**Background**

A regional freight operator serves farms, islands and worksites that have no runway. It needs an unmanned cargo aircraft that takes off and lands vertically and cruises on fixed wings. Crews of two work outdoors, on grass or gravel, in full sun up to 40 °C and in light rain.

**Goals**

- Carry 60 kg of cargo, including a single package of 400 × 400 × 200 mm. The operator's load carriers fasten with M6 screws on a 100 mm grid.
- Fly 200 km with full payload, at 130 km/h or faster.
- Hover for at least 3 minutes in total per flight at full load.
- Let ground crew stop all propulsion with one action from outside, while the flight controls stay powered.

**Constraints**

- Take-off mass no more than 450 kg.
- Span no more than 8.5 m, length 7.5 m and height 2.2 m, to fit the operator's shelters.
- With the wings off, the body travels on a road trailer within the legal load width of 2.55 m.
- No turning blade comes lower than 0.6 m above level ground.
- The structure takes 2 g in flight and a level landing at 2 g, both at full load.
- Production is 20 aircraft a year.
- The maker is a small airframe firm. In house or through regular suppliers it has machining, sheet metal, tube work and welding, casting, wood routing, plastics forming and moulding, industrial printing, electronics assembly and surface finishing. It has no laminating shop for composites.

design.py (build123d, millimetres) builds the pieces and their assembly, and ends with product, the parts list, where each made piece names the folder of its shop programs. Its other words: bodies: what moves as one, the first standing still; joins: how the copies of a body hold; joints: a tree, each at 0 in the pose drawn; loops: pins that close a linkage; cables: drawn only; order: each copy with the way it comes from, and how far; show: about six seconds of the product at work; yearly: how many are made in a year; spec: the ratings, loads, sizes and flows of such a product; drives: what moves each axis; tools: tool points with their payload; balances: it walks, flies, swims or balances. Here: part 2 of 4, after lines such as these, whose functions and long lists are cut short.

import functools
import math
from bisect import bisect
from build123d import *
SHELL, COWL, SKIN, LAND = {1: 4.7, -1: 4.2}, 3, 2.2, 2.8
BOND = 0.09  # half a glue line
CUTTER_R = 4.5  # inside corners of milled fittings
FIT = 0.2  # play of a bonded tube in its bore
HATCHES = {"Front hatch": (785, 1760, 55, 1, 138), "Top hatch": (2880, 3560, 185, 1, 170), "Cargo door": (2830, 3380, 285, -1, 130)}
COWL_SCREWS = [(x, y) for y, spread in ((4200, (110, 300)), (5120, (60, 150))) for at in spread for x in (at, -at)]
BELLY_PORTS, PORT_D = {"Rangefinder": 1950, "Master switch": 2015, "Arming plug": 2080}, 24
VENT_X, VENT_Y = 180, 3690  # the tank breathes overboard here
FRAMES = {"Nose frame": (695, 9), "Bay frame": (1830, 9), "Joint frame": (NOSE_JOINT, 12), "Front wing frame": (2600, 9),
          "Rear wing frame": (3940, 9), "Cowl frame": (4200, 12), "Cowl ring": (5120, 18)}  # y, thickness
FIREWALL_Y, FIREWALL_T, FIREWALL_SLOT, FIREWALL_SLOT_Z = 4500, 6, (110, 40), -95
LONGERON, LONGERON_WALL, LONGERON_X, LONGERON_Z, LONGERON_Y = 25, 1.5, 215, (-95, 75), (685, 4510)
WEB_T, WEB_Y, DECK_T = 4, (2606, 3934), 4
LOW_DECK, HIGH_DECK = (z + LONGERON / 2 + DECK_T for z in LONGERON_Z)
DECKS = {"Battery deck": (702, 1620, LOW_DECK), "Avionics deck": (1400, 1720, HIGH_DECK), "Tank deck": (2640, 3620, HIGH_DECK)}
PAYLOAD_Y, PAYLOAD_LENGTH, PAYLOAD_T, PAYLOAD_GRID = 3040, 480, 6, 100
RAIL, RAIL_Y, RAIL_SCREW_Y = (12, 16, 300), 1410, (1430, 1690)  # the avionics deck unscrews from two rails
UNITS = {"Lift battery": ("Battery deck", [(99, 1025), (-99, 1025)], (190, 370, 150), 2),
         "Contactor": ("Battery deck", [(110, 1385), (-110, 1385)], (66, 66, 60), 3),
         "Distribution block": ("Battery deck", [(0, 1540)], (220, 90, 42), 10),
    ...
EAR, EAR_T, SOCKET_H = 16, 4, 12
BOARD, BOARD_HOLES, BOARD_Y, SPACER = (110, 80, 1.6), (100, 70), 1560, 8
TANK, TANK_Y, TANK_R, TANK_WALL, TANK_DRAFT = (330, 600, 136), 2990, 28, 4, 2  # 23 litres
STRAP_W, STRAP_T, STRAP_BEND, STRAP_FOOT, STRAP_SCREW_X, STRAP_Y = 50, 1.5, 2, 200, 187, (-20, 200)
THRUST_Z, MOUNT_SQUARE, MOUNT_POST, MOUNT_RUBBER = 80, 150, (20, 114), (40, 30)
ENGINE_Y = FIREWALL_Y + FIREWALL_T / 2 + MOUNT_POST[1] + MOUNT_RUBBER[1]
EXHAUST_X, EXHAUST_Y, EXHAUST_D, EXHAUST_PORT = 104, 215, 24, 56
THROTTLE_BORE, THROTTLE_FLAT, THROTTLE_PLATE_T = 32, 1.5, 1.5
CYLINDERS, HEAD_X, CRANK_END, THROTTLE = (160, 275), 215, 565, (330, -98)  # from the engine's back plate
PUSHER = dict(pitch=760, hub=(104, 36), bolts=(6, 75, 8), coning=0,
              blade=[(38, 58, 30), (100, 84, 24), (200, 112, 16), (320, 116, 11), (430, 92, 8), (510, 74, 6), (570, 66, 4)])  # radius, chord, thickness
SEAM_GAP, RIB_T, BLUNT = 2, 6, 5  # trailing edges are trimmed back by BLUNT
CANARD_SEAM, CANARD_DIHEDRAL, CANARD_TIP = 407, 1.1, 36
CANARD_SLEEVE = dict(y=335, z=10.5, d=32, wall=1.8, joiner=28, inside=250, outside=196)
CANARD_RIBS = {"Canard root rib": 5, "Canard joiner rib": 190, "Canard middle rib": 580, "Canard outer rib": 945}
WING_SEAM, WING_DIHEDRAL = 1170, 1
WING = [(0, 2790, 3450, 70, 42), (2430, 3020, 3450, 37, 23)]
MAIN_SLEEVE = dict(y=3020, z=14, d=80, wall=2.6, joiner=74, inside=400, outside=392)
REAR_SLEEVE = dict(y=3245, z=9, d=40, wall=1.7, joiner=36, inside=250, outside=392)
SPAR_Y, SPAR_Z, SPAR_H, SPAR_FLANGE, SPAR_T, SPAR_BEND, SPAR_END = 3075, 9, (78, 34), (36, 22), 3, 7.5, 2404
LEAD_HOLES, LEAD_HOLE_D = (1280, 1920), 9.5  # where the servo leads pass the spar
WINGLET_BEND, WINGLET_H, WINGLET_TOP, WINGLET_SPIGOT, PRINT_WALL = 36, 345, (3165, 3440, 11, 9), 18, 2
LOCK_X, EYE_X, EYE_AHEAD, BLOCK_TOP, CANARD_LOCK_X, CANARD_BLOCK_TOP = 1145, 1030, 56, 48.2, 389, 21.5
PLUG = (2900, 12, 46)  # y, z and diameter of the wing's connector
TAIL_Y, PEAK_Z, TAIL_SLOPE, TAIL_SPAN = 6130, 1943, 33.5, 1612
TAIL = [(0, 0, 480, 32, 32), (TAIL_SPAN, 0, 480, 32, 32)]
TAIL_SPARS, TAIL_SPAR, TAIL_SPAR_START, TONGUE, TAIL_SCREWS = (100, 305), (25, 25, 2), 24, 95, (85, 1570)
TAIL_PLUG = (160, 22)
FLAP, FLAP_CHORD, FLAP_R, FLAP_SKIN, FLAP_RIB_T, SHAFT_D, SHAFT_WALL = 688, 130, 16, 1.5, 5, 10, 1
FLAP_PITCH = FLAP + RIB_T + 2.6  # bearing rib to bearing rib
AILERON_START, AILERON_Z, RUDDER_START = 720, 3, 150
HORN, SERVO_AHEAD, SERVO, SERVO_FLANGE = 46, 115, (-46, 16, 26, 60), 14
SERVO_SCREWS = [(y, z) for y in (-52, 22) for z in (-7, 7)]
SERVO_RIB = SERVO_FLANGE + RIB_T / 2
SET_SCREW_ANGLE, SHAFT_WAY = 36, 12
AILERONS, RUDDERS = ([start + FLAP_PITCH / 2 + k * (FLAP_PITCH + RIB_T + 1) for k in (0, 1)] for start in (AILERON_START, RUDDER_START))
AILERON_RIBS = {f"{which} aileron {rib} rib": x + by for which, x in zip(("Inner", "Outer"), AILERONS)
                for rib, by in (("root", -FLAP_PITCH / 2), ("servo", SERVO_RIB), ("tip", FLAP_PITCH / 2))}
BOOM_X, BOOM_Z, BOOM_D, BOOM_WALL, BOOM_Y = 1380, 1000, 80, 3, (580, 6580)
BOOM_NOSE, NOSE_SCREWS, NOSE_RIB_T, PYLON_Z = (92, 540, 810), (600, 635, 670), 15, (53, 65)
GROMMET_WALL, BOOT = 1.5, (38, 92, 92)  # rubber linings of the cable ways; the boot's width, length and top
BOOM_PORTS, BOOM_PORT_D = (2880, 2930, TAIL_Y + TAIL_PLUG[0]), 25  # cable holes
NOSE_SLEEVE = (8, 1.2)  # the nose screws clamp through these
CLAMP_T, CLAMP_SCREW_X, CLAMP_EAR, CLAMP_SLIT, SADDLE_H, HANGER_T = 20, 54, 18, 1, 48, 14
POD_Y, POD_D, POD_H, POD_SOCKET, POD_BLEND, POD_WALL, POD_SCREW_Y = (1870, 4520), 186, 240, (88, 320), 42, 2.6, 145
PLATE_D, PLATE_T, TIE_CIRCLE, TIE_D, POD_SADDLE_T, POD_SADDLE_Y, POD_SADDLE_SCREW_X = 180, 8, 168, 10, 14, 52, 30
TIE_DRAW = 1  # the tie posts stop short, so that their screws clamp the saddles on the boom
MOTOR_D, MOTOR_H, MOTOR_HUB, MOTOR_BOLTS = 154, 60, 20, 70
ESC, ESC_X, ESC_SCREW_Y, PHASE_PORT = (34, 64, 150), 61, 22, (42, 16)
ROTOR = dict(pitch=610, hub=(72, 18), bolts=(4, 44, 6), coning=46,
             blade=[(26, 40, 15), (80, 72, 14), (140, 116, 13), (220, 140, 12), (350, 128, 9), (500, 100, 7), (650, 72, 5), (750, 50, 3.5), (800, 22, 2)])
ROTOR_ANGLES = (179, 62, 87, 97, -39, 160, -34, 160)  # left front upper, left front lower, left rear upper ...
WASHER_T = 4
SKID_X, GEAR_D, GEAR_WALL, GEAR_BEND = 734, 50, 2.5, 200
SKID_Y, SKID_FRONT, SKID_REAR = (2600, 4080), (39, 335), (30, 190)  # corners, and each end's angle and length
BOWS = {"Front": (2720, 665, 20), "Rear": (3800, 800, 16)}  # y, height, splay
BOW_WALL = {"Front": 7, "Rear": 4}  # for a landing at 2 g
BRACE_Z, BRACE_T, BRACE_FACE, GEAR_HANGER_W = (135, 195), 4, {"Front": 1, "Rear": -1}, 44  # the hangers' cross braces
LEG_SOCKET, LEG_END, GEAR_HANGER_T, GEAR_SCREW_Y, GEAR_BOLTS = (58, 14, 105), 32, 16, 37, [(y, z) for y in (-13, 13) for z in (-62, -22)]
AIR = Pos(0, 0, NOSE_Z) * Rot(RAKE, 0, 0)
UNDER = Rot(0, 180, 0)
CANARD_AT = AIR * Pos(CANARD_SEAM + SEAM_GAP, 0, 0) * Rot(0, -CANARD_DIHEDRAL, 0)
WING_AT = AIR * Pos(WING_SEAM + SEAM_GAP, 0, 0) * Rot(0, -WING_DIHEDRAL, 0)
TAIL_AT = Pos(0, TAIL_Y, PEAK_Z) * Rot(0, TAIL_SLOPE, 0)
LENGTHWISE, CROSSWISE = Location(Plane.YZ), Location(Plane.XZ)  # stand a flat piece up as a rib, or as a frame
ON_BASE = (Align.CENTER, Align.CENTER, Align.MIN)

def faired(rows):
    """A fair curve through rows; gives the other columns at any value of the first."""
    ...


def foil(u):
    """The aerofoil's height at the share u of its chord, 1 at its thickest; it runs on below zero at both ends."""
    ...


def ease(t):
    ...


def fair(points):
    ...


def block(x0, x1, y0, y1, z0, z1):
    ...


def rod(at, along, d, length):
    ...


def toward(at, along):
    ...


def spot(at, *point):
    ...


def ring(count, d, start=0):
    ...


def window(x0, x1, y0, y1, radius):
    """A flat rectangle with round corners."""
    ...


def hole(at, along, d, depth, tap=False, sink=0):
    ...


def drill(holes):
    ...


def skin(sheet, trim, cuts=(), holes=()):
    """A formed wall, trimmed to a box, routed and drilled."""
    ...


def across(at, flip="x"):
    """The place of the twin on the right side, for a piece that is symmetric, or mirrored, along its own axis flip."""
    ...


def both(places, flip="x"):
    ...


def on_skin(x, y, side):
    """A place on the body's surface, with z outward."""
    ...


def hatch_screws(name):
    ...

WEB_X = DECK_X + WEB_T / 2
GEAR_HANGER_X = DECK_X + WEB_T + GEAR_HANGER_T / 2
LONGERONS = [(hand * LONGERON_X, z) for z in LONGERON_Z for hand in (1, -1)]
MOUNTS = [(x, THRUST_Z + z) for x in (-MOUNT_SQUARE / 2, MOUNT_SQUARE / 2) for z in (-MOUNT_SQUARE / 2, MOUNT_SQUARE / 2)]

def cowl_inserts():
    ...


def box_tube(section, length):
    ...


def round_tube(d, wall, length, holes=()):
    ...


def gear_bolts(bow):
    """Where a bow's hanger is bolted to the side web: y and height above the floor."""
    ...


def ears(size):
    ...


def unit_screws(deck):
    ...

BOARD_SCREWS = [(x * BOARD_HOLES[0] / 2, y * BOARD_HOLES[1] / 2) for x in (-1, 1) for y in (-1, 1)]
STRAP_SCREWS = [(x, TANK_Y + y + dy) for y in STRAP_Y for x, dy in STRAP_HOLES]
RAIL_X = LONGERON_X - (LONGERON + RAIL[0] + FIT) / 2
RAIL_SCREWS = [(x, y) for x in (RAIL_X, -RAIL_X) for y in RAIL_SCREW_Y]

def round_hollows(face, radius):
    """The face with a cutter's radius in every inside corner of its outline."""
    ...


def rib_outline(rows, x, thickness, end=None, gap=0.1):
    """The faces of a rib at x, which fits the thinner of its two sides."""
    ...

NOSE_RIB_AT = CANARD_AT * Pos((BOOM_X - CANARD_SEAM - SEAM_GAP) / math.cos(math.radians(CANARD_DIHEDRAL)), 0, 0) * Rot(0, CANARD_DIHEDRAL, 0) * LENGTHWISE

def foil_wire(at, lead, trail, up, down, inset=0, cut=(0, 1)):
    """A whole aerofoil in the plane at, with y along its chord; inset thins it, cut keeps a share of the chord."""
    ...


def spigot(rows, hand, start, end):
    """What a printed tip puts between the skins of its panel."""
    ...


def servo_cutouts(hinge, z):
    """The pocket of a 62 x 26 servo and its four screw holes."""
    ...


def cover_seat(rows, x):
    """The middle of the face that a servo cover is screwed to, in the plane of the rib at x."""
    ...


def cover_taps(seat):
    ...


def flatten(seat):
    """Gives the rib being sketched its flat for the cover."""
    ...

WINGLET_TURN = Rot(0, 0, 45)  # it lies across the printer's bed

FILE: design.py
def make_winglet(hand):
    _, lead, trail, up, down = WING[1]
    top_lead, top_trail, *top = WINGLET_TOP

    def blade(inset):
        wires = []
        for angle, rise in [(a, 0) for a in (9 if inset else 0, 22, 38, 55, 72, 90)] + [(90, WINGLET_H - WINGLET_BEND - inset)]:
            t, bend = rise / (WINGLET_H - WINGLET_BEND), angle / 90
            at = Pos(hand * 0.3, 0, WINGLET_BEND) * Rot(0, -hand * angle, 0) * Pos(hand * rise, 0, -WINGLET_BEND)
            thick = [(a + (b - a) * bend) * (1 - t) + c * t for a, b, c in zip((up - 3, down), (19, 17), top)]
            wires.append(foil_wire(at, lead + 14 * bend ** 2 + (top_lead - lead - 14) * t, trail + (top_trail - trail) * t, *thick, inset, (0.05, 0.74) if inset else (0, 1)))
        return Solid.make_loft(wires[:-1]).fuse(Solid.make_loft(wires[-2:], ruled=True))
    with BuildPart() as winglet:
        add(blade(0))
        add(blade(PRINT_WALL), mode=Mode.SUBTRACT)
        add(spigot(WING, hand, lead + 40, trail - 150))
        powder_way = Face(foil_wire(Pos(hand * 10, 0, 0), lead, trail, up - 6, down, 9, (0.14, 0.52)))
        add(Solid.extrude(powder_way, (-hand * 40, 0, 0)), mode=Mode.SUBTRACT)
    with BuildPart() as laid:
        add(winglet.part.transform_shape(Matrix((WINGLET_TURN if hand > 0 else WINGLET_TURN.inverse()).wrapped.Transformation())))
    return laid.part


TAIL_RIBS = {"Tail rib": [45, *(x + way * FLAP_PITCH / 2 for x in RUDDERS for way in (-1, 1)), TAIL_SPAN - 5], "Tail servo rib": [x + SERVO_RIB for x in RUDDERS]}


def make_tail_rib(name):
    hinge = TAIL[0][2] - FLAP_CHORD
    with BuildPart() as rib:
        with BuildSketch():
            add(rib_outline(TAIL, 0, RIB_T, hinge - FLAP_R - 4 if "servo" in name else None))
            with Locations(*((y, 0) for y in TAIL_SPARS)):
                Rectangle(TAIL_SPAR[0] + FIT, TAIL_SPAR[1] + FIT, mode=Mode.SUBTRACT)
            with Locations((TAIL_PLUG[0] - 12 * ("servo" in name), 0), (52, 0)):
                Circle((TAIL_PLUG[1] + FIT) / 2, mode=Mode.SUBTRACT)
            if "servo" in name:
                flatten(cover_seat(TAIL, 0))
                add(servo_cutouts(hinge, 0), mode=Mode.SUBTRACT)
            else:
                with Locations((232, 0)):
                    SlotOverall(90, 24, mode=Mode.SUBTRACT)
                with Locations((hinge, 0)):
                    Circle((SHAFT_WAY + 0.1) / 2, mode=Mode.SUBTRACT)
        extrude(amount=RIB_T / 2, both=True)
        drill(HOLES.get(name, ()))
    return rib.part


def make_tail_spar():
    with BuildPart() as spar:
        add(box_tube(TAIL_SPAR, TAIL_SPAN - TAIL_SPAR_START))
        drill(HOLES["Tail spar"])
    return spar.part


TONGUE_TOP = TAIL_SPAR[1] / 2 - TAIL_SPAR[2]  # the screw draws a tongue against this wall of the spar
TONGUE_H = 2 * TONGUE_TOP - 0.4
FOOT = spot(TAIL_AT.inverse(), BOOM_X, TAIL_Y, BOOM_Z)  # the boom's axis as the tail panel sees it


def make_peak_joiner():
    slope = math.radians(TAIL_SLOPE)
    reach = TAIL_SPAR_START + TONGUE
    with BuildPart() as joiner:
        with BuildSketch():
            edges_ = [(z, [(hand * (reach * math.cos(slope) + z * math.sin(slope)), z * math.cos(slope) - reach * math.sin(slope)) for hand in (1, -1)])
                      for z in (TONGUE_TOP, TONGUE_TOP - TONGUE_H)]
            top, bottom = ([ends[0], (0, z / math.cos(slope)), ends[1]] for z, ends in edges_)
            Polygon(*top, *bottom[::-1], align=None)
            fillet(vertices().filter_by_position(Axis.X, -1, 1), 10)
            chamfer([v for v in vertices() if abs(v.X) > 50], 1.5)
        extrude(amount=CLAMP_T / 2, both=True)
        drill(HOLES["Peak joiner"])
    return joiner.part


# ---------------------------------------------------------------- control surfaces
def flap_outline(inset):
    """A round nose about the hinge and two flats to the trailing edge, in (y, z)."""
    lean = math.asin((FLAP_R - 0.3) / FLAP_CHORD)
    radius = FLAP_R - inset
    touch = (radius * math.sin(lean), radius * math.cos(lean), 0)
    tip = (radius / math.sin(lean), 0, 0)
    under = (touch[0], -touch[1], 0)
    return Face(Wire([Edge.make_three_point_arc(touch, (-radius, 0, 0), under), Edge.make_line(under, tip), Edge.make_line(tip, touch)]))


HORN_SLOT = (-3.4, 3.4, -12, 12, 2.5)
SET_SCREW_WAY = Vector(0, -1, 0).rotate(Axis.Z, -SET_SCREW_ANGLE)  # in the horn rib, out through the slot


def make_flap_skin(slotted=False):
    wall = (flap_outline(0) - flap_outline(FLAP_SKIN)).face()
    return skin(Solid.extrude(wall.moved(Pos(-FLAP, 0, 0) * LENGTHWISE), (2 * FLAP, 0, 0)), block(-FLAP / 2, FLAP / 2, -30, FLAP_CHORD - BLUNT, BOND, 50), [window(*HORN_SLOT)] * slotted)


def make_flap_rib(horn=False):
    with BuildPart() as rib:
        with BuildSketch():
            add(flap_outline(FLAP_SKIN + 0.1))
            Rectangle(200, 60, mode=Mode.INTERSECT)
            if horn:
                SlotCenterPoint((0, -HORN / 2), (0, -HORN), 14)
            with Locations((30, 0)):
                Circle(5.5, mode=Mode.SUBTRACT)
        extrude(amount=FLAP_RIB_T / 2, both=True)
        drill(HOLES["Horn rib" if horn else "Flap rib"])
    return rib.part


def make_hinge_pin():
    return round_tube(SHAFT_D, SHAFT_WALL, FLAP_PITCH + RIB_T - 1)


# ---------------------------------------------------------------- booms and pods
def make_boom():
    return round_tube(BOOM_D, BOOM_WALL, BOOM_Y[1] - BOOM_Y[0], HOLES["Boom"])


def clamp_half(name, bore, screw_x, thickness, extra=()):
    """Half a ring with two ears, standing on its slit; extra is what grows from its back."""
    with BuildPart() as half:
        with BuildSketch() as outline:
            Circle(bore / 2 + 7)
            add([window(-screw_x - 9, screw_x + 9, -CLAMP_EAR, CLAMP_EAR, 3), *extra])
            add(window(-200, 200, -60, CLAMP_SLIT, 0), mode=Mode.SUBTRACT)
            Circle(bore / 2, mode=Mode.SUBTRACT)
            add(round_hollows(outline.sketch.face(), CUTTER_R), mode=Mode.REPLACE)
        extrude(amount=thickness / 2, both=True)
        drill(HOLES[name])
    return half.part


def make_boom_cap():
    return clamp_half("Boom cap", BOOM_D, CLAMP_SCREW_X, CLAMP_T)


def make_wing_saddle():
    return clamp_half("Wing saddle", BOOM_D, CLAMP_SCREW_X, CLAMP_T, [window(-CLAMP_SCREW_X - 9, CLAMP_SCREW_X + 9, -9, SADDLE_H, 3)])


def make_tail_foot():
    """Its tongue points up the tail panel, off the boom's axis toward the outside."""
    edge = TONGUE_TOP - FOOT.Z
    return clamp_half("Tail foot", BOOM_D, CLAMP_SCREW_X, CLAMP_T, [window(edge - TONGUE_H, edge, 0, FOOT.X - TAIL_SPAN + TONGUE, 2)])


def hanger_drop(sleeve):
    return spot(AIR, 0, sleeve["y"], sleeve["z"]).Z - BOOM_Z - SADDLE_H


def make_hanger(name):
    sleeve = HANGERS[name]
    with BuildPart() as hanger:
        with BuildSketch():
            Circle(sleeve["joiner"] / 2 + 7)
            Rectangle(CLAMP_T + 2, hanger_drop(sleeve), align=(Align.CENTER, Align.MAX))
            fillet(vertices().filter_by_position(Axis.Y, 1 - hanger_drop(sleeve), -1), 5)
            Circle((sleeve["joiner"] + FIT) / 2, mode=Mode.SUBTRACT)
        extrude(amount=HANGER_T / 2, both=True)
        drill(HOLES[name])
    return hanger.part


def make_boom_nose():
    """Cap and pylon in one; the origin lies on the boom's axis, at y 0 of the aircraft."""
    d, tip, rear = BOOM_NOSE
    first, last = NOSE_SCREWS[0], NOSE_SCREWS[-1]
    with BuildPart() as cap:
        with BuildSketch():
            with BuildLine():
                ThreePointArc((0, tip), (d / 2 * math.sqrt(0.5), tip + d / 2 * (1 - math.sqrt(0.5))), (d / 2, tip + d / 2))
                Polyline((d / 2, tip + d / 2), (d / 2, last + 40), (BOOM_D / 2 + 1.6, rear), (0, rear), (0, tip))
            make_face()
        revolve(axis=Axis.Y)
        with BuildSketch(Plane.XY.offset(20)):
            with Locations((0, (first + last) / 2 + 6)):
                Ellipse(28, 82)
        extrude(amount=PYLON_Z[0] - 20)
        with BuildSketch(Plane.XY.offset(PYLON_Z[0])):
            add(window(-7, 7, first - 9, last + 9, 5))
        extrude(amount=PYLON_Z[1] - PYLON_Z[0])
        add(rod((0, BOOM_Y[0], 0), (0, 1, 0), BOOM_D + 0.3, 300), mode=Mode.SUBTRACT)
        add([rod((0, tip + 14, 0), (0, 1, 0), 44, 40), rod((0, tip - 1, 0), (0, 1, 0), 6.1, 20)], mode=Mode.SUBTRACT)
        for y in NOSE_SCREWS:
            add(rod((0, y, -d / 2 - 1), (0, 0, 1), 13, 4))
            add(rod((0, y, -60), (0, 0, 1), NOSE_SLEEVE[0] + FIT, 140), mode=Mode.SUBTRACT)
    return cap.part


def make_nose_sleeve():
    return round_tube(*NOSE_SLEEVE, BOOM_NOSE[0] / 2 + 1 + PYLON_Z[1])


def make_tail_cone():
    bore = BOOM_D / 2 - BOOM_WALL - 0.1
    with BuildPart() as cone:
        with BuildSketch(Plane.XZ):
            with BuildLine():
                Polyline((BOOM_D / 2, 0), (bore, 0), (bore, -18), (bore - 1, -20), (bore - 3, -20), (bore - 3, 0))
                ThreePointArc((bore - 3, 0), (26, 52), (2, 96))
                Polyline((2, 96), (2, 100), (4, 100))  # vent
                ThreePointArc((4, 100), (30, 54), (BOOM_D / 2, 0))
            make_face()
        revolve(axis=Axis.Z)
    return cone.part


def pod_form(inset):
    with BuildPart() as pod:
        Cylinder(POD_D / 2 - inset, POD_H + 2 * inset)
        Cylinder(POD_SOCKET[0] / 2 - inset, POD_SOCKET[1] - 24 * inset, rotation=(90, 0, 0))
        fillet([e for e in edges() if e.geom_type not in (GeomType.CIRCLE, GeomType.LINE)], POD_BLEND + inset)
    return pod.part


def make_pod_fairing():
    outside, inside = pod_form(0), pod_form(POD_WALL)
    with BuildPart() as pod:
        add(outside)
        add([inside, rod((0, -200, 0), (0, 1, 0), BOOM_D + 0.3, 400)], mode=Mode.SUBTRACT)
        for at in POD_SCREWS:
            add([rod(at.position, -Plane(at).z_dir, 3.8, 6), rod(at.position, Plane(at).z_dir, 6.5, 6)], mode=Mode.SUBTRACT)
    return pod.part


POD_SCREWS = [toward((hand * (POD_SOCKET[0] / 2 - 1), way * POD_SCREW_Y, 0), (hand, 0, 0)) for hand in (1, -1) for way in (1, -1)]
TIES = ring(4, TIE_CIRCLE, 45)
PLATE_UNDER = POD_H / 2 - PLATE_T
SADDLE_SCREWS = [(x, y) for x in (-POD_SADDLE_SCREW_X, POD_SADDLE_SCREW_X) for y in (-POD_SADDLE_Y, POD_SADDLE_Y)]
ESC_SCREWS = [(ESC_X, -ESC_SCREW_Y), (ESC_X, ESC_SCREW_Y)]


def make_motor_plate():
    with BuildPart() as plate:
        with BuildSketch():
            Circle(PLATE_D / 2)
            Circle(18, mode=Mode.SUBTRACT)
            with Locations((PHASE_PORT[0], 0)):
                Circle(PHASE_PORT[1] / 2, mode=Mode.SUBTRACT)
            with Locations((-62, 0)):  # cooling air for the other controller
                SlotOverall(64, 30, rotation=90, mode=Mode.SUBTRACT)
            with Locations((0, 75), (0, -75)):
                SlotOverall(46, 12, mode=Mode.SUBTRACT)
        extrude(amount=PLATE_T / 2, both=True)
        drill(HOLES["Motor plate"])
    return plate.part


def make_pod_saddle():
    with BuildPart() as saddle:
        with BuildSketch():
            Polygon((-46, CLAMP_SLIT), (46, CLAMP_SLIT), (46, 20), (37, 60), (37, PLATE_UNDER), (-37, PLATE_UNDER), (-37, 60), (-46, 20), align=None)
            fillet(vertices().filter_by_position(Axis.Y, 10, 70), 20)
            Circle(BOOM_D / 2, mode=Mode.SUBTRACT)
            add(window(-23, 23, 57, PLATE_UNDER - 8, 8), mode=Mode.SUBTRACT)
        extrude(amount=POD_SADDLE_T / 2, both=True)
        drill(HOLES["Pod saddle"])
    return saddle.part


def make_tie_post():
    return round_tube(TIE_D, 0, 2 * PLATE_UNDER - TIE_DRAW, HOLES["Tie post"])


def make_hub_washer(rotor):
    count, circle, d = rotor["bolts"]
    with BuildPart() as washer:
        with BuildSketch():
            Circle(rotor["hub"][0] / 2 - 3)
            Circle(5.5, mode=Mode.SUBTRACT)
            with PolarLocations(circle / 2, count, start_angle=45 * (count == 4)):
                Circle(0.55 * d, mode=Mode.SUBTRACT)
        extrude(amount=WASHER_T / 2, both=True)
    return washer.part


# ---------------------------------------------------------------- landing gear
SKID_Z, COPE_R = GEAR_D / 2, GEAR_D / 2 + 0.05


def bent_tube(corners, wall):
    """A tube along corners in the XY plane."""
    with BuildPart() as tube:
        with BuildLine() as path:
            FilletPolyline(*corners, radius=GEAR_BEND)
        with BuildSketch(Plane((*corners[0], 0), z_dir=Vector(corners[1]) - Vector(corners[0]))):
            Circle(GEAR_D / 2)
            Circle(GEAR_D / 2 - wall, mode=Mode.SUBTRACT)
        sweep(path=path.wire())
    return tube.part


def skid_corners():
    ends = [(y + way * length * math.cos(math.radians(angle)), length * math.sin(math.radians(angle))) for y, way, (angle, length) in zip(SKID_Y, (-1, 1), (SKID_FRONT, SKID_REAR))]
    return [ends[0], (SKID_Y[0], 0), (SKID_Y[1], 0), ends[1]]


def bow_corners(bow):
    _, z, splay = BOWS[bow]
    lean = math.radians(splay)
    end, knee = (SKID_X - LEG_END * math.sin(lean), SKID_Z + LEG_END * math.cos(lean) - z), SKID_X - (z - SKID_Z) * math.tan(lean)
    return [(-end[0], end[1]), (-knee, 0), (knee, 0), end]


def make_skid():
    return bent_tube(skid_corners(), GEAR_WALL)


def make_bow(bow):
    return bent_tube(bow_corners(bow), BOW_WALL[bow])


def make_leg_socket():
    """Coped to sit on the skid, whose axis runs along y through the origin."""
    d, start, end = LEG_SOCKET
    with BuildPart() as socket:
        with BuildSketch(Plane.XY.offset(start)):
            Circle(d / 2)
            Circle((GEAR_D + FIT) / 2, mode=Mode.SUBTRACT)
        extrude(amount=end - start)
        Cylinder(COPE_R, 2 * d, rotation=(90, 0, 0), mode=Mode.SUBTRACT)
    return socket.part


CAP_HEAD, CAP_SPIGOT, CAP_D = 4, 16, GEAR_D - 2 * GEAR_WALL - 0.1


def make_skid_cap():
    with BuildPart() as cap:
        with BuildSketch(Plane.XZ):
            Polygon((0, 0), (CAP_D / 2, 0), (CAP_D / 2, CAP_SPIGOT), (GEAR_D / 2, CAP_SPIGOT), (GEAR_D / 2, CAP_SPIGOT + CAP_HEAD), (0, CAP_SPIGOT + CAP_HEAD), align=None)
            chamfer([v for v in vertices() if v.X > 1 and abs(v.Y - CAP_SPIGOT) > 1], 1)
        revolve(axis=Axis.Z)
    return cap.part


def make_gear_hanger(bow):
    top = max(z for _, z in gear_bolts(bow)) - BOWS[bow][1] + 14
    return clamp_half(f"{bow} gear hanger", GEAR_D, GEAR_SCREW_Y, GEAR_HANGER_T, [window(-GEAR_HANGER_W / 2, GEAR_HANGER_W / 2, 0, top, 6)])


def make_gear_brace():
    """Ties a bow's two hangers together against side loads; y 0 is the bow's axis."""
    half = GEAR_HANGER_X + GEAR_HANGER_T / 2
    with BuildPart() as brace:
        with BuildSketch():
            add(window(-half, half, BRACE_Z[0] - 15, BRACE_Z[1] + 15, 6))
            with Locations(*((x, z) for x in (-GEAR_HANGER_X, GEAR_HANGER_X) for z in BRACE_Z)):
                Circle(3.3, mode=Mode.SUBTRACT)
            with Locations((0, sum(BRACE_Z) / 2)), GridLocations(80, 1, 5, 1):
                Circle(25, mode=Mode.SUBTRACT)
        extrude(amount=BRACE_T / 2, both=True)
    return brace.part


def make_gear_cap():
    return clamp_half("Gear cap", GEAR_D, GEAR_SCREW_Y, GEAR_HANGER_T)


# ---------------------------------------------------------------- drilled and tapped holes, in each piece's own coordinates
UP, DOWN, AFT, FORE = (0, 0, 1), (0, 0, -1), (0, 1, 0), (0, -1, 0)
SLEEVES = {"Main sleeve": (MAIN_SLEEVE, WING_SEAM - 1), "Rear sleeve": (REAR_SLEEVE, WING_SEAM - 1), "Canard sleeve": (CANARD_SLEEVE, CANARD_SEAM - 0.5)}
JOINERS = {"Main joiner": (MAIN_SLEEVE, 3), "Rear joiner": (REAR_SLEEVE, 4), "Canard joiner": (CANARD_SLEEVE, 2)}
HANGERS = {"Main hanger": MAIN_SLEEVE, "Rear hanger": REAR_SLEEVE}


def through_wall(x, y, z, d, tap=False):
    """A radial hole in a tube that lies along z."""
    return hole((x, y, z), (-x, -y, 0), d, 4.5 if tap else 8 + d / 8, tap=tap)


def ear_holes(screw_x, depth, tap):
    return [hole((x, CLAMP_SLIT, 0), AFT, 6 if tap else 6.6, depth, tap=tap) for x in (-screw_x, screw_x)]


def end_taps(length, d, depth):
    return [hole((0, 0, 0), UP, d, depth, tap=True), hole((0, 0, length), DOWN, d, depth, tap=True)]


def boom_holes():
    r, along = BOOM_D / 2, lambda y: y - BOOM_Y[0]
    holes = [through_wall(0, way * r, along(y), NOSE_SLEEVE[0] + FIT) for y in NOSE_SCREWS for way in (1, -1)]
    holes += [through_wall(0, -r, along(y), BOOM_PORT_D) for y in BOOM_PORTS]
    for y in POD_Y:
        holes += [through_wall(0, way * r, along(y + dy), d) for way in (1, -1) for dy, d in ((0, BOOM_PORT_D), (-POD_SADDLE_Y, 6.1))]
        holes += [through_wall(hand * r, 0, along(y + way * POD_SCREW_Y), 3, tap=True) for hand in (1, -1) for way in (1, -1)]
    return holes


def boom_rib_holes():
    to_rib = NOSE_RIB_AT.inverse()
    ends = [[spot(to_rib, BOOM_X, y, BOOM_Z + PYLON_Z[1] + rise) for rise in (0, 1)] for y in NOSE_SCREWS]
    return [hole(a, b - a, 5, depth, tap=True) for (a, b), depth in zip(ends, (19, 17, 13))]


PIN_HOLE = hole((0, 0, FLAP_RIB_T / 2), DOWN, SHAFT_D + FIT, FLAP_RIB_T + 4)
HOLES = {
    "Payload plate": [hole((x * PAYLOAD_GRID, y * PAYLOAD_GRID, PAYLOAD_T / 2), DOWN, 6, PAYLOAD_T + 2, tap=True) for x in (-1.5, -0.5, 0.5, 1.5) for y in range(-2, 3)],
    "Main sleeve": [through_wall(0, MAIN_SLEEVE["d"] / 2, SLEEVES["Main sleeve"][1] + hand * LOCK_X, 8.3) for hand in (1, -1)],
    "Canard sleeve": [through_wall(0, CANARD_SLEEVE["d"] / 2, SLEEVES["Canard sleeve"][1] + hand * CANARD_LOCK_X, 5.3) for hand in (1, -1)],
    "Main joiner": [through_wall(0, MAIN_SLEEVE["joiner"] / 2, MAIN_SLEEVE["inside"] - WING_SEAM + LOCK_X, 8.3)],
    "Canard joiner": [through_wall(0, CANARD_SLEEVE["joiner"] / 2, CANARD_SLEEVE["inside"] - CANARD_SEAM + CANARD_LOCK_X, 5.3)],
    "Root block": [hole((0, BLOCK_TOP, 0), FORE, 8, 12, tap=True), hole((-EYE_AHEAD, BLOCK_TOP, 0), FORE, 10, 20, tap=True)],
    "Lock block": [hole((0, CANARD_BLOCK_TOP, 0), FORE, 5, 9, tap=True)],
    "Fuel tank": [hole((0, y, TANK[2] / 2), DOWN, PORT_D, 14) for y in STRAP_Y],
    "Mount post": end_taps(MOUNT_POST[1], 8, 26),
    "Boom rib": boom_rib_holes(),
    "Tail spar": [hole((0, TAIL_SPAR[1] / 2, x - TAIL_SPAR_START), FORE, 5.5, 5) for x in TAIL_SCREWS],
    "Peak joiner": [hole(spot(at, TAIL_SCREWS[0], TONGUE_TOP, 0), -Plane(at).y_dir, 5, TONGUE_H + 2, tap=True) for at in both([Rot(0, 0, -TAIL_SLOPE)], "z")],
    "Deck rail": [hole((0, RAIL[1] / 2, y - RAIL_Y), FORE, 4, 10, tap=True) for y in RAIL_SCREW_Y],
    **{name: cover_taps(cover_seat(WING, x)) for name, x in AILERON_RIBS.items() if "servo" in name},
    "Tail servo rib": cover_taps(cover_seat(TAIL, 0)),
    "Flap rib": [PIN_HOLE],
    "Horn rib": [PIN_HOLE, hole((0, -HORN, FLAP_RIB_T / 2), DOWN, 4, FLAP_RIB_T + 2, tap=True),
                 hole(SET_SCREW_WAY * (FLAP_R - FLAP_SKIN - 0.1), -SET_SCREW_WAY, 3, 11, tap=True)],
    "Boom": boom_holes(),
    "Boom cap": ear_holes(CLAMP_SCREW_X, CLAMP_EAR + 2, False),
    "Wing saddle": ear_holes(CLAMP_SCREW_X, SADDLE_H + 2, False),
    "Tail foot": ear_holes(CLAMP_SCREW_X, CLAMP_EAR + 8, True) + [hole((TONGUE_TOP - FOOT.Z, FOOT.X - TAIL_SCREWS[1], 0), (-1, 0, 0), 5, TONGUE_H + 2, tap=True)],
    **{name: [hole((0, -hanger_drop(sleeve), 0), AFT, 6, 17, tap=True)] for name, sleeve in HANGERS.items()},
    "Motor plate": [hole((*p, PLATE_T / 2), DOWN, d, PLATE_T + 3, sink=sink) for points, d, sink in
                    ((ring(4, MOTOR_BOLTS, 45), 6.6, 0), (TIES, 5.5, 0), (SADDLE_SCREWS + ESC_SCREWS, 5.5, 11.4)) for p in points],
    "Pod saddle": [hole((x, PLATE_UNDER, 0), FORE, 5, 12, tap=True) for x in (-POD_SADDLE_SCREW_X, POD_SADDLE_SCREW_X)] + [hole((0, BOOM_D / 2, 0), AFT, 6.1, 15)],
    "Tie post": end_taps(2 * PLATE_UNDER - TIE_DRAW, 5, 15),
    "Gear cap": ear_holes(GEAR_SCREW_Y, CLAMP_EAR + 2, False),
    **{f"{bow} gear hanger": ear_holes(GEAR_SCREW_Y, CLAMP_EAR + 8, True)
       + [hole((y - BOWS[bow][0], z - BOWS[bow][1], GEAR_HANGER_T / 2), DOWN, 6, GEAR_HANGER_T + 2, tap=True) for y, z in gear_bolts(bow)]
       + [hole((way * GEAR_HANGER_W / 2, z, 0), (-way, 0, 0), 6, 16, tap=True) for z in BRACE_Z] for bow, way in BRACE_FACE.items()},
}


# ---------------------------------------------------------------- bought parts
HEADS = {"ISO4762": {3: (5.5, 3), 4: (7, 4), 5: (8.5, 5), 6: (10, 6), 8: (13, 8)}, "ISO7380": {3: (5.7, 1.65)}, "ISO10642": {5: (11.2, 3.1)}}
KEYS = {3: 2.5, 4: 3, 5: 4, 6: 5, 8: 6}


def turned(outline):
    """A solid of revolution about z from (radius, z) corners."""
    with BuildPart() as part:
        with BuildSketch(Plane.XZ):
            Polygon(*outline, align=None)
        revolve(axis=Axis.Z)
    return part.part


def make_screw(name):
    standard, size = SCREWS[name].split()
    d, length = (int(n) for n in size[1:].split("x"))
    across_head, high = HEADS[standard][d]
    r, tip = across_head / 2, [(d / 2, 0.5 - length), (d / 2 - 0.5, -length), (0, -length)]
    head = {"ISO4762": [(0, high), (r - 0.1 * d, high), (r, high - 0.1 * d), (r, 0), (d / 2, 0)],
            "ISO7380": [(0, high), (0.4 * r, high), (0.9 * r, 0.4 * high), (r, 0.15 * high), (r, 0), (d / 2, 0)],
            "ISO10642": [(0, 0), (r, 0), (d / 2, -high)]}[standard]
    with BuildPart() as screw:
        add(turned(head + tip))
        with BuildSketch(Plane.XY.offset(head[0][1])):
            RegularPolygon(KEYS[d] / 2 * (1 if standard == "ISO4762" else 0.78), 6, major_radius=False)
        extrude(amount=-0.55 * high, mode=Mode.SUBTRACT)
    return screw.part


def make_hatch_screw():
    with BuildPart() as screw:
        add(turned([(0, 1.5), (2.2, 1.25), (3.8, 0.7), (4.7, 0), (2.5, -2.2), (2.5, -16), (0, -16)]))
        with Locations((0, 0, 1.5)):
            Box(4.6, 0.9, 3, mode=Mode.SUBTRACT)
            Box(0.9, 4.6, 3, mode=Mode.SUBTRACT)
    return screw.part


NUT_TOP, NUT_FLANGE = -SHELL[1] - 0.5, -SHELL[1] - LAND - 0.7  # under the skin's surface


def make_anchor_nut():
    return turned([(2.5, NUT_TOP), (3.45, NUT_TOP), (3.45, NUT_FLANGE), (7, NUT_FLANGE), (7, NUT_FLANGE - 1.2), (4, NUT_FLANGE - 1.2), (4, -16), (2.5, -16)])


def make_insert():
    return turned([(2.5, 0), (2.95, 0), (2.95, -11), (2.5, -11)])


def make_washer(bore, d, thickness):
    return turned([(bore / 2, 0), (d / 2, 0), (d / 2, thickness), (bore / 2, thickness)])


def make_boom_grommet():
    """Lines a cable hole flush with the boom, whose axis runs along y through the origin."""
    with BuildPart() as grommet:
        with BuildSketch(Plane.XY.offset(BOOM_D / 2 - 7)):
            Circle(BOOM_PORT_D / 2 + 0.1)
            Circle(BOOM_PORT_D / 2 - GROMMET_WALL, mode=Mode.SUBTRACT)
        extrude(amount=8)
        Cylinder(BOOM_D / 2, 2 * BOOM_PORT_D, rotation=(90, 0, 0), mode=Mode.INTERSECT)
    return grommet.part


def make_spar_grommet():
    """z 0 bears on the spar's web."""
    r, bore = LEAD_HOLE_D / 2, LEAD_HOLE_D / 2 - GROMMET_WALL
    return turned([(bore, 2), (r + 3, 2), (r + 3, 0), (r + 0.15, 0), (r + 0.15, -SPAR_T - 1), (r - 0.6, -SPAR_T - 2), (bore, -SPAR_T - 2)])


def make_firewall_grommet():
    """z 0 bears on the firewall."""
    length, width = FIREWALL_SLOT
    with BuildPart() as grommet:
        for grow, amount in ((0.4, -FIREWALL_T - 1), (8, 2)):
            with BuildSketch():
                SlotOverall(length + grow, width + grow)
                SlotOverall(length - 4, width - 4, mode=Mode.SUBTRACT)
            extrude(amount=amount)
    return grommet.part


def make_set_screw():
    with BuildPart() as screw:
        add(turned([(0, 0), (1.5, 0), (1.5, -7.6), (1.1, -8), (0, -8)]))
        with BuildSketch():
            RegularPolygon(0.75, 6, major_radius=False)
        extrude(amount=-2, mode=Mode.SUBTRACT)
    return screw.part


def make_boot():
    """Sleeves the leads from the wing down to the boom, whose axis runs along y through the origin."""
    width, length, top = BOOT
    with BuildPart() as boot:
        with BuildSketch():
            SlotOverall(length, width, rotation=90)
            SlotOverall(length - 2 * GROMMET_WALL, width - 2 * GROMMET_WALL, rotation=90, mode=Mode.SUBTRACT)
        extrude(amount=top)
        Cylinder(BOOM_D / 2 + 0.05, 2 * length, rotation=(90, 0, 0), mode=Mode.SUBTRACT)
    return boot.part


def make_dowel(d, length):
    return turned([(0, 0), (0.4 * d, 0), (d / 2, 0.1 * d), (d / 2, length - 0.1 * d), (0.4 * d, length), (0, length)])


def make_lifting_eye():
    with BuildPart() as eye:
        add(turned([(0, 18.5), (8, 18.5), (12.5, 13), (12.5, 0), (5, 0), (5, -17), (0, -17)]))
        with Locations((0, 0, 31.5)):
            Torus(17.5, 5, rotation=(90, 0, 0))
    return eye.part


def make_unit(name):
    """A bought box with two screw ears and keyed sockets on its lid."""
    _, _, (width, length, height), sockets = UNITS[name]
    with BuildPart() as unit:
        with BuildSketch():
            RectangleRounded(width, length + 2 * EAR, 3)
            with Locations(*ears((width, length, height))):
                Circle(2.25, mode=Mode.SUBTRACT)
        extrude(amount=EAR_T)
        with BuildSketch():
            RectangleRounded(width, length, 30 if name == "Contactor" else 6)
        extrude(amount=height)
        for x, y, z in unit_sockets(name):
            with Locations((x, y, height)):
                Box(16, 14, SOCKET_H, align=ON_BASE)
            with Locations((x, y + 1, z)):
                Box(13, 9, 12, mode=Mode.SUBTRACT)
    return unit.part


def unit_sockets(name):
    _, _, (_, length, height), count = UNITS[name]
    return [(21 * (k - (count - 1) / 2), max(length / 2 - 30, 0), height + SOCKET_H) for k in range(count)]


def make_spacer():
    with BuildPart() as spacer:
        with BuildSketch():
            RegularPolygon(2.75, 6, major_radius=False)
        extrude(amount=SPACER)
        add(rod((0, 0, 0), DOWN, 3, 4))
        add(rod((0, 0, SPACER), DOWN, 3, 6), mode=Mode.SUBTRACT)
    return spacer.part


def make_belly_unit(name):
    """A panel unit in the belly; z points out of the aircraft."""
    r = PORT_D / 2 - 0.05
    face = {"Rangefinder": [(0, 1), (9, 1), (9, 3), (r, 3)], "Master switch": [(0, 4), (8, 4), (8, 2), (r, 2)],
            "Arming plug": [(0, 24), (8, 24), (9, 10), (r, 8)], "Vent gland": [(3.1, 2), (r, 1)]}[name]
    seat = -SHELL[-1] - (0.6 if name == "Vent gland" else 0.2)  # the flange's rim lies on the curved shell
    return turned([*face, (r, seat), (16, seat), (16, -30), (face[0][0], -30)])


TANK_SPIGOT, TANK_SEAT = 18, STRAP_T + 2


def make_tank_grommet():
    """z 0 is the top of the tank; the lip catches under its wall."""
    r, bore, under = PORT_D / 2 + 0.3, TANK_SPIGOT / 2 - 0.3, -TANK_WALL - 0.3
    return turned([(bore, TANK_SEAT), (r + 4, TANK_SEAT), (r + 4, STRAP_T), (r, STRAP_T), (r, under), (r + 0.7, under), (r - 1, under - 3), (bore, under - 3)])


def make_tank_fitting(filler):
    r, up = TANK_SPIGOT / 2, TANK_SEAT
    head = [(24, up), (24, up + 6), (29, up + 6), (29, up + 22), (26, up + 25), (0, up + 25)] if filler else [(20, up), (20, up + 10), (4, up + 10), (4, up + 26), (0, up + 26)]
    foot = [(0, -12), (r - 1, -12)] if filler else [(0, 12 - TANK[2]), (4, 12 - TANK[2]), (4, -12), (r - 1, -12)]
    return turned([*foot, (r, -10), (r, up), *head])


def make_rubber_mount():
    d, length = MOUNT_RUBBER
    return turned([(0, -23), (4, -23), (4, 0), (d / 2, 0), (d / 2, 3), (d / 2 - 2, length / 2), (d / 2, length - 3), (d / 2, length), (4, length), (4, length - 12), (0, length - 12)])


CRANK_NOSE = CRANK_END - 22
THROTTLE_SCREWS = [(THROTTLE[0] + dy, THROTTLE[1] + 20) for dy in (-23, 3)]


def make_engine():
    """A flat four with generator, silencers and throttle body; y 0 is its back plate, on the thrust line."""
    with BuildPart() as engine:
        with BuildSketch(Plane.XZ):
            RectangleRounded(MOUNT_SQUARE + 34, MOUNT_SQUARE + 34, 17)
            with GridLocations(MOUNT_SQUARE, MOUNT_SQUARE, 2, 2):
                Circle(4.5, mode=Mode.SUBTRACT)
        extrude(amount=-8)
        add([rod((0, y, 0), AFT, d, length) for y, d, length in ((8, 140, 62), (70, 124, 300), (370, 84, 90), (460, 56, CRANK_NOSE - 461))])
        for hand in (1, -1):
            for y in CYLINDERS:
                add(rod((0, y, 18), (hand, 0, 0), 66, HEAD_X))
                add([rod((hand * x, y, 18), (hand, 0, 0), 100 - (x > 190) * 12, 4) for x in range(92, HEAD_X - 8, 12)])
                add(rod((hand * EXHAUST_X, y, 0), DOWN, 34, 96))
            add([rod((hand * EXHAUST_X, 100, -106), AFT, 64, 195), rod((hand * EXHAUST_X, EXHAUST_Y, -106), DOWN, EXHAUST_D, 135)])
            add(rod((hand * EXHAUST_X, EXHAUST_Y, -106), DOWN, EXHAUST_D - 3, 136), mode=Mode.SUBTRACT)
        add([block(-22, 22, THROTTLE[0] - 44, THROTTLE[0] + 24, THROTTLE[1] - 22, -40), rod((0, THROTTLE[0] + 24, THROTTLE[1]), AFT, 42, 50)])
        add(rod((0, CRANK_NOSE, 0), FORE, 30.1, 60), mode=Mode.SUBTRACT)
        add([rod((22, *THROTTLE), (-1, 0, 0), 6.1, 43), *(rod((22, y, z), (-1, 0, 0), 4, 12) for y, z in THROTTLE_SCREWS)], mode=Mode.SUBTRACT)
        add(rod((0, THROTTLE[0] - 20, THROTTLE[1]), AFT, THROTTLE_BORE, 100), mode=Mode.SUBTRACT)
    return engine.part


def make_crankshaft():
    """Its flange and pilot; z 0 is the face that carries the pusher."""
    count, circle, d = PUSHER["bolts"]
    with BuildPart() as crank:
        add(turned([(0, 14), (5, 14), (5, 0), (50, 0), (50, -16), (24, -22), (15, -22), (15, -80), (0, -80)]))
        add([rod((*p, 0), DOWN, d, 22) for p in ring(count, circle)], mode=Mode.SUBTRACT)
    return crank.part


def make_throttle_servo():
    """x 0 bears on the throttle body; the spindle runs along x."""
    with BuildPart() as case:
        add([block(0, 4, -30, 10, -10, 26), block(4, 40, -30, 10, -10, 10)])
        add([rod((0, 0, 0), (1, 0, 0), 6.1, 14), *(rod((0, y - THROTTLE[0], z - THROTTLE[1]), (1, 0, 0), 4.5, 4) for y, z in THROTTLE_SCREWS)], mode=Mode.SUBTRACT)
    return case.part


def make_throttle_spindle():
    with BuildPart() as spindle:
        add(rod((-42.8, 0, 0), (1, 0, 0), 6, 56.6))
        add([block(-22 - THROTTLE_BORE / 2, -22 + THROTTLE_BORE / 2, THROTTLE_FLAT, 4, -4, 4), rod((-22, -4, 0), AFT, 3, 8)], mode=Mode.SUBTRACT)
    return spindle.part


def make_servo():
    """The case; the output runs along x, and the arm lies on x 0."""
    fore, aft, thick, long = SERVO
    with BuildPart() as case:
        with BuildSketch(Plane.YZ.offset(SERVO_FLANGE - 8)):
            add(window(fore, aft, -thick / 2, thick / 2, 3))
        extrude(amount=long)
        with BuildSketch(Plane.YZ.offset(SERVO_FLANGE - 6)):
            add(window(fore - 11, aft + 11, -thick / 2, thick / 2, 3))
            with Locations(*SERVO_SCREWS):
                Circle(2, mode=Mode.SUBTRACT)
        extrude(amount=6)
        add(rod((0, 0, 0), (1, 0, 0), 8.1, 22), mode=Mode.SUBTRACT)
    return case.part


def make_servo_arm():
    with BuildPart() as arm:
        with BuildSketch(Plane.YZ):
            SlotCenterPoint((0, -HORN / 2), (0, -HORN), 11)
            Circle(9)
            with Locations((0, -HORN)):
                Circle(2, mode=Mode.SUBTRACT)
        extrude(amount=FLAP_RIB_T / 2, both=True)
        add([rod((0, 0, 0), (1, 0, 0), 14, SERVO_FLANGE - 8.2), rod((0, 0, 0), (1, 0, 0), 8, 21)])
    return arm.part


BALL_W, ROD_END = 7, 24


def make_shoulder_screw():
    with BuildPart() as screw:
        add(turned([(0, BALL_W + 4), (4.5, BALL_W + 4), (4.5, BALL_W + 0.2), (2.5, BALL_W + 0.2), (2.5, 0), (2, 0), (2, -5), (0, -5)]))
        with BuildSketch(Plane.XY.offset(BALL_W + 4)):
            RegularPolygon(1.25, 6, major_radius=False)
        extrude(amount=-2.2, mode=Mode.SUBTRACT)
    return screw.part


def make_ball_end():
    """The eye lies along x, and the shank points to +y."""
    with BuildPart() as end:
        add([rod((-2.2, 0, 0), (1, 0, 0), 13, 4.4), rod((-BALL_W / 2, 0, 0), (1, 0, 0), 8, BALL_W), rod((0, 5, 0), AFT, 6.4, ROD_END - 5)])
        add([rod((-5, 0, 0), (1, 0, 0), 5.06, 10), rod((0, ROD_END, 0), FORE, 4, 14)], mode=Mode.SUBTRACT)
    return end.part


PUSHROD = 90


def make_pushrod():
    return turned([(0, 0), (2, 0), (2, -PUSHROD), (0, -PUSHROD)])


def make_lock_nut():
    with BuildPart() as nut:
        with BuildSketch():
            RegularPolygon(3.5, 6, major_radius=False)
            Circle(2, mode=Mode.SUBTRACT)
        extrude(amount=3.2)
    return nut.part


def make_bush():
    """z 0 is the middle of its rib."""
    r, half = SHAFT_D / 2, RIB_T / 2
    return turned([(r + 0.04, -half), (r + 1, -half), (r + 1, half), (r + 4, half), (r + 4, half + 1), (r + 0.04, half + 1)])


def make_connector(d, mating):
    """Half of a keyed round connector; z 0 is its face, with the cables toward -z."""
    with BuildPart() as half:
        add(turned([(0, 0), (d / 2, 0), (d / 2, -mating), (d / 2 + 3, -mating), (d / 2 + 3, -mating - 3), (0.42 * d, -mating - 3), (0.42 * d, -mating - 22), (0, -mating - 22)]))
        add([rod((*p, 0), DOWN, d / 6, 6) for p in ring(5, 0.52 * d)] + [block(-1.5, 1.5, d / 2 - 3, d / 2 + 1, -3, 1)], mode=Mode.SUBTRACT)
    return half.part


def make_pitot():
    return turned([(1, 14), (2, 14), (3, 9), (3, -24), (1, -24)])


BELL_WALL, MOTOR_BASE = 7, 10

def make_motor_stator():
    """Base, bearing tube and wound stack; z 0 bears on the motor plate."""
    r = MOTOR_D / 2 - BELL_WALL - 0.8
    with BuildPart() as stator:
        add(turned([(10.05, 0), (MOTOR_D / 2 - 6, 0), (MOTOR_D / 2 - 6, MOTOR_BASE - 3), (42, MOTOR_BASE + 2), (26, MOTOR_BASE + 2), (26, 28), (46, 28), (46, MOTOR_BASE + 5),
                    (r, MOTOR_BASE + 5), (r, MOTOR_H - 9), (46, MOTOR_H - 9), (46, 36), (26, 36), (26, MOTOR_H - 6.2), (10.05, MOTOR_H - 6.2)]))
        add([rod((*p, 0), UP, 6, MOTOR_BASE + 2) for p in ring(4, MOTOR_BOLTS, 45)], mode=Mode.SUBTRACT)
    return stator.part


def make_motor_bell():
    r, top = MOTOR_D / 2, MOTOR_H + MOTOR_HUB
    count, circle, d = ROTOR["bolts"]
    with BuildPart() as bell:
        add(turned([(0, 2), (10, 2), (10, MOTOR_H - 6), (r - BELL_WALL, MOTOR_H - 6), (r - BELL_WALL, MOTOR_BASE), (r, MOTOR_BASE), (r, MOTOR_H - 14), (r - 1.5, MOTOR_H - 13),
                    (r - 1.5, MOTOR_H - 4), (r - 5, MOTOR_H), (38, MOTOR_H), (33, MOTOR_H + 5), (33, top), (5, top), (5, top + 10), (0, top + 10)]))
        with BuildSketch(Plane.XY.offset(MOTOR_H)):
            with PolarLocations(54, 8):
                SlotOverall(30, 20, rotation=90)
        extrude(amount=-7, mode=Mode.SUBTRACT)
        add([rod((*p, top), DOWN, d, 16) for p in ring(count, circle, 45)], mode=Mode.SUBTRACT)
    return bell.part


def make_controller():
    """Hangs from the motor plate, which lies on z 0."""
    with BuildPart() as case:
        with BuildSketch():
            RectangleRounded(ESC[0], ESC[1], 4)
            with Locations(*((ESC[0] / 2, y) for y in (-12, -6, 0, 6, 12))):
                Rectangle(14, 3, mode=Mode.SUBTRACT)
        extrude(amount=-ESC[2])
        add([rod((0, y, 0), DOWN, 5, 12) for _, y in ESC_SCREWS], mode=Mode.SUBTRACT)
        add(block(-ESC[0] / 2, -5, -10, 10, -40, 1), mode=Mode.SUBTRACT)  # terminal bay
    return case.part


def make_propeller(sizes, hand):
    """Two blades that thrust toward +z when turned anticlockwise (hand 1) or clockwise."""
    (hub_d, hub_h), (count, circle, d), (root, *_), (tip, *_) = sizes["hub"], sizes["bolts"], sizes["blade"][0], sizes["blade"][-1]
    blade_at = faired(sizes["blade"])
    wires = []
    for k in range(13):
        r = root + (tip - root) * k / 12
        chord, thick = blade_at(r)
        angle = min(math.degrees(math.atan(sizes["pitch"] / (2 * math.pi * r))), 22) * ease((r - root) / 110)
        at = Pos(r, 0, sizes["coning"] * (k / 12) ** 1.4) * Rot(hand * angle, 0, 0)
        top, bottom = ([spot(at, 0, hand * chord * (0.42 - u), thick * (way * (0.5 * foil(u) + 0.03) + 0.5 * u * (1 - u) * (k > 0))) for u in (0, 0.04, 0.15, 0.35, 0.65, 1)] for way in (1, -1))
        wires.append(Wire([fair(top), Edge.make_line(top[-1], bottom[-1]), fair(bottom[::-1]), Edge.make_line(bottom[0], top[0])]))
    blade = Solid.make_loft(wires, ruled=True)
    with BuildPart() as propeller:
        Cylinder(hub_d / 2, hub_h)
        add([blade, blade.rotate(Axis.Z, 180)])
        add([rod((*p, -hub_h), UP, bore, 2 * hub_h) for p, bore in [((0, 0), 10.05), *((p, 1.1 * d) for p in ring(count, circle, 45 * (count == 4)))]], mode=Mode.SUBTRACT)
    return propeller.part


# ---------------------------------------------------------------- where every copy goes; left copies come first
FLIP = Rot(180, 0, 0)
TO_LEFT, TO_RIGHT, TO_NOSE, TO_TAIL = Rot(0, 90, 0), Rot(0, -90, 0), Rot(90, 0, 0), Rot(-90, 0, 0)  # these turn a piece's z that way
SPANWISE = Location(Plane((0, 0, 0), (0, 1, 0), (1, 0, 0)))
PODS = [Pos(hand * BOOM_X, y, BOOM_Z) for hand in (1, -1) for y in POD_Y]
LIFTS = [pod * turn * Pos(0, 0, POD_H / 2) for pod in PODS for turn in (Rot(0, 0, 0), UNDER)]  # the motors' feet
LIFT_NAMES = [f"{side} {end} {level} rotor" for side in ("left", "right") for end in ("front", "rear") for level in ("upper", "lower")]
SPINS = (1, -1, -1, 1, -1, 1, 1, -1)  # anticlockwise from above
HUB_Z = MOTOR_H + MOTOR_HUB
BELLS = [at * Rot(0, 0, angle * (1 - 2 * (k % 2))) for k, (at, angle) in enumerate(zip(LIFTS, ROTOR_ANGLES))]
BLADES = [at * Pos(0, 0, HUB_Z + ROTOR["hub"][1] / 2) * (UNDER if k % 2 else Rot(0, 0, 0)) for k, at in enumerate(BELLS)]
ENGINE_AT = AIR * Pos(0, ENGINE_Y, THRUST_Z)
CRANK_AT = ENGINE_AT * Pos(0, CRANK_END, 0) * TO_TAIL * Rot(0, 0, 92)
THROTTLE_AT = ENGINE_AT * Pos(22, *THROTTLE)
HINGES = [*(WING_AT * Pos(x, WING[0][2] - FLAP_CHORD, AILERON_Z) for x in AILERONS), *(TAIL_AT * Pos(x, TAIL[0][2] - FLAP_CHORD, 0) for x in RUDDERS)]  # at the horn
SERVOS = [at * Pos(0, -SERVO_AHEAD, 0) for at in HINGES]
COVERS = [at * Pos(x, 0, 0) * LENGTHWISE * cover_seat(rows, x + SERVO_RIB) * LENGTHWISE.inverse()
          for at, rows, xs in ((WING_AT, WING, AILERONS), (TAIL_AT, TAIL, RUDDERS)) for x in xs]
FLAP_NAMES = [f"{side} {name}" for side in ("left", "right") for name in ("inner aileron", "outer aileron", "upper ruddervator", "lower ruddervator")]
LINK_X = -FLAP_RIB_T / 2 - 0.1 - BALL_W / 2
BALL_ENDS = [at * Pos(LINK_X, y, -HORN) * turn for at in HINGES for y, turn in ((-SERVO_AHEAD, Rot(0, 0, 0)), (0, FLIP))]
SADDLES = [Pos(BOOM_X, spot(AIR, 0, s["y"], s["z"]).Y, BOOM_Z) * CROSSWISE for s in HANGERS.values()]
FEET = [TAIL_AT * Pos(FOOT.X, y, FOOT.Z) * Location(Plane((0, 0, 0), (0, 0, 1), (0, -1, 0))) for y in TAIL_SPARS]
GEAR_CLAMPS = {bow: Pos(GEAR_HANGER_X, y, z) * LENGTHWISE for bow, (y, z, _) in BOWS.items()}
SKID_AT = Pos(SKID_X, 0, SKID_Z) * LENGTHWISE
SKID_ENDS = [toward((*a, 0), Vector(a) - Vector(b)) for a, b in (skid_corners()[:2], skid_corners()[:1:-1])]
TANK_AT = AIR * Pos(0, TANK_Y, HIGH_DECK)
BOARD_AT = AIR * Pos(0, BOARD_Y, HIGH_DECK)
SIDE_OF = {1: AIR, -1: AIR * UNDER}
PANELS = {"canard": CANARD_AT, "wing": WING_AT, "tail": TAIL_AT}
SHOULDERS, ROOT_FAIRINGS = ["Left shoulder fairing", "Right shoulder fairing"], ["Left root fairing", "Right root fairing"]
SHELLS = ["Nose shell", "Chin shell", "Back shell", "Belly shell", *SHOULDERS, *ROOT_FAIRINGS, "Engine cowl", "Tail pan", *HATCHES, *(f"{h} land" for h in HATCHES)]
PANEL_SKINS = [f"{side} {panel} {face} skin" for panel in PANELS for side in ("Left", "Right") for face in ("upper", "lower")]
LOWER_SHELLS = ("Chin shell", "Belly shell", *ROOT_FAIRINGS, "Tail pan", "Cargo door", "Cargo door land")


def panel_skin_at(name):
    side, panel, face, _ = name.split()
    at = PANELS[panel] * (UNDER if face == "lower" else Rot(0, 0, 0))
    return at if side == "Left" else across(at)


def along_span(sleeve, start):
    return AIR * Pos(start, sleeve["y"], sleeve["z"]) * SPANWISE


def cap_screws(clamps, screw_x):
    return [at * Pos(x, -CLAMP_EAR, 0) * TO_NOSE for at in clamps for x in (-screw_x, screw_x)]


HATCH_SCREWS = [SIDE_OF[HATCHES[h][3]] * at for h in HATCHES for at in hatch_screws(h)]
BOOM_NOSE_AT = Pos(BOOM_X, 0, BOOM_Z)
NOSE_SEATS = [BOOM_NOSE_AT * Pos(0, y, -BOOM_NOSE[0] / 2 - 1) for y in NOSE_SCREWS]
BRACES = {way: Pos(0, BOWS[bow][0] + way * GEAR_HANGER_W / 2, BOWS[bow][1]) for bow, way in BRACE_FACE.items()}
WINGLET_AT = WING_AT * Pos(WING[1][0], 0, 0)

PLACES = {
    **{name: [AIR * UNDER if name in LOWER_SHELLS else AIR] for name in SHELLS},
    "Hatch screw": HATCH_SCREWS + [AIR * on_skin(x, y, 1) for x, y in COWL_SCREWS],
    "Anchor nut": HATCH_SCREWS,
    "Cowl insert": [AIR * at for at in cowl_inserts()],
    **{name: [AIR * Pos(0, y, 0) * CROSSWISE] for name, (y, _) in FRAMES.items()},
    "Firewall": [AIR * Pos(0, FIREWALL_Y, 0) * CROSSWISE],
    "Firewall grommet": [AIR * Pos(0, FIREWALL_Y - FIREWALL_T / 2, FIREWALL_SLOT_Z) * TO_NOSE],
    "Longeron": [AIR * Pos(x, LONGERON_Y[0], z) * TO_TAIL for x, z in LONGERONS],
    "Side web": both([AIR * Pos(WEB_X, 0, 0) * LENGTHWISE], "z"),
    **{name: [AIR * Pos(0, 0, top - DECK_T / 2)] for name, (_, _, top) in DECKS.items()},
    "Deck rail": [AIR * Pos(x, RAIL_Y, HIGH_DECK - DECK_T - RAIL[1] / 2) * TO_TAIL * Rot(0, 0, 180) for x in (RAIL_X, -RAIL_X)],
    "Rail screw": [AIR * Pos(x, y, HIGH_DECK) for x, y in RAIL_SCREWS],
    "Payload plate": [AIR * Pos(0, PAYLOAD_Y, LONGERON_Z[0] - (LONGERON + PAYLOAD_T) / 2)],
    **{name: [along_span(sleeve, -half)] for name, (sleeve, half) in SLEEVES.items()},
    "Root block": both([AIR * Pos(x, MAIN_SLEEVE["y"], MAIN_SLEEVE["z"]) * LENGTHWISE for x in (EYE_X, LOCK_X)], "z"),
    "Lock block": both([AIR * Pos(CANARD_LOCK_X, CANARD_SLEEVE["y"], CANARD_SLEEVE["z"]) * LENGTHWISE], "z"),
    "Nose rib": both([AIR * Pos(CANARD_SEAM - 4, 0, 0) * LENGTHWISE], "z"),
    "Shoulder rib": both([AIR * Pos(WING_SEAM - 5, 0, 0) * LENGTHWISE], "z"),
    "Wing lock screw": both([AIR * Pos(LOCK_X, MAIN_SLEEVE["y"], MAIN_SLEEVE["z"] + BLOCK_TOP)]),
    "Canard lock screw": both([AIR * Pos(CANARD_LOCK_X, CANARD_SLEEVE["y"], CANARD_SLEEVE["z"] + CANARD_BLOCK_TOP)]),
    "Lifting eye": both([AIR * Pos(EYE_X, MAIN_SLEEVE["y"] - EYE_AHEAD, MAIN_SLEEVE["z"] + BLOCK_TOP)]),
    "Wing socket": both([AIR * Pos(WING_SEAM + 0.9, *PLUG[:2]) * TO_LEFT]),
    "Wing plug": both([AIR * Pos(WING_SEAM + 1.1, *PLUG[:2]) * TO_RIGHT]),
    **{name: [AIR * Pos(x, y, DECKS[deck][2]) for x, y in places] for name, (deck, places, _, _) in UNITS.items()},
    "Deck screw": [AIR * Pos(x, y, DECKS[deck][2] + EAR_T) for deck in DECKS for x, y in unit_screws(deck)],
    "Strap screw": [AIR * Pos(x, y, HIGH_DECK + STRAP_T) for x, y in STRAP_SCREWS],
    "Servo power board": [BOARD_AT * Pos(0, 0, SPACER)],
    "Board spacer": [BOARD_AT * Pos(x, y) for x, y in BOARD_SCREWS],
    "Board screw": [BOARD_AT * Pos(x, y, SPACER + BOARD[2]) for x, y in BOARD_SCREWS],
    **{name: [AIR * UNDER * on_skin(0, y, -1)] for name, y in BELLY_PORTS.items()},
    "Vent gland": [AIR * UNDER * on_skin(-VENT_X, VENT_Y, -1)],
    "Fuel tank": [TANK_AT * Pos(0, 0, TANK[2] / 2)],
    "Tank strap": [TANK_AT * Pos(0, y, 0) for y in STRAP_Y],
    "Tank grommet": [TANK_AT * Pos(0, y, TANK[2]) for y in STRAP_Y],
    "Filler cap": [TANK_AT * Pos(0, STRAP_Y[1], TANK[2])],
    "Fuel pick-up": [TANK_AT * Pos(0, STRAP_Y[0], TANK[2])],
    "Mount post": [AIR * Pos(x, FIREWALL_Y + FIREWALL_T / 2, z) * TO_TAIL for x, z in MOUNTS],
    "Rubber mount": [AIR * Pos(x, ENGINE_Y - MOUNT_RUBBER[1], z) * TO_TAIL for x, z in MOUNTS],
    "Mount screw": [AIR * Pos(x, y, z) * way for y, way in ((FIREWALL_Y - FIREWALL_T / 2, TO_NOSE), (ENGINE_Y + 8, TO_TAIL)) for x, z in MOUNTS],
    "Engine": [ENGINE_AT],
    "Crankshaft": [CRANK_AT],
    "Pusher propeller": [CRANK_AT * Pos(0, 0, PUSHER["hub"][1] / 2) * FLIP],
    "Pusher washer": [CRANK_AT * Pos(0, 0, PUSHER["hub"][1] + WASHER_T / 2)],
    "Pusher screw": [CRANK_AT * Pos(x, y, PUSHER["hub"][1] + WASHER_T) for x, y in ring(*PUSHER["bolts"][:2])],
    "Throttle servo": [THROTTLE_AT],
    "Throttle spindle": [THROTTLE_AT],
    "Throttle plate": [THROTTLE_AT * Pos(-22, THROTTLE_FLAT + THROTTLE_PLATE_T / 2, 0) * TO_TAIL],
    "Throttle screw": [THROTTLE_AT * Pos(-22, THROTTLE_FLAT + THROTTLE_PLATE_T, 0) * TO_TAIL],
    "Left scoop": [AIR],
    "Right scoop": [AIR],

    **{name: [panel_skin_at(name)] for name in PANEL_SKINS},
    **{name: both([CANARD_AT * Pos(x, 0, 0) * LENGTHWISE], "z") for name, x in CANARD_RIBS.items()},
    "Boom rib": both([NOSE_RIB_AT], "z"),
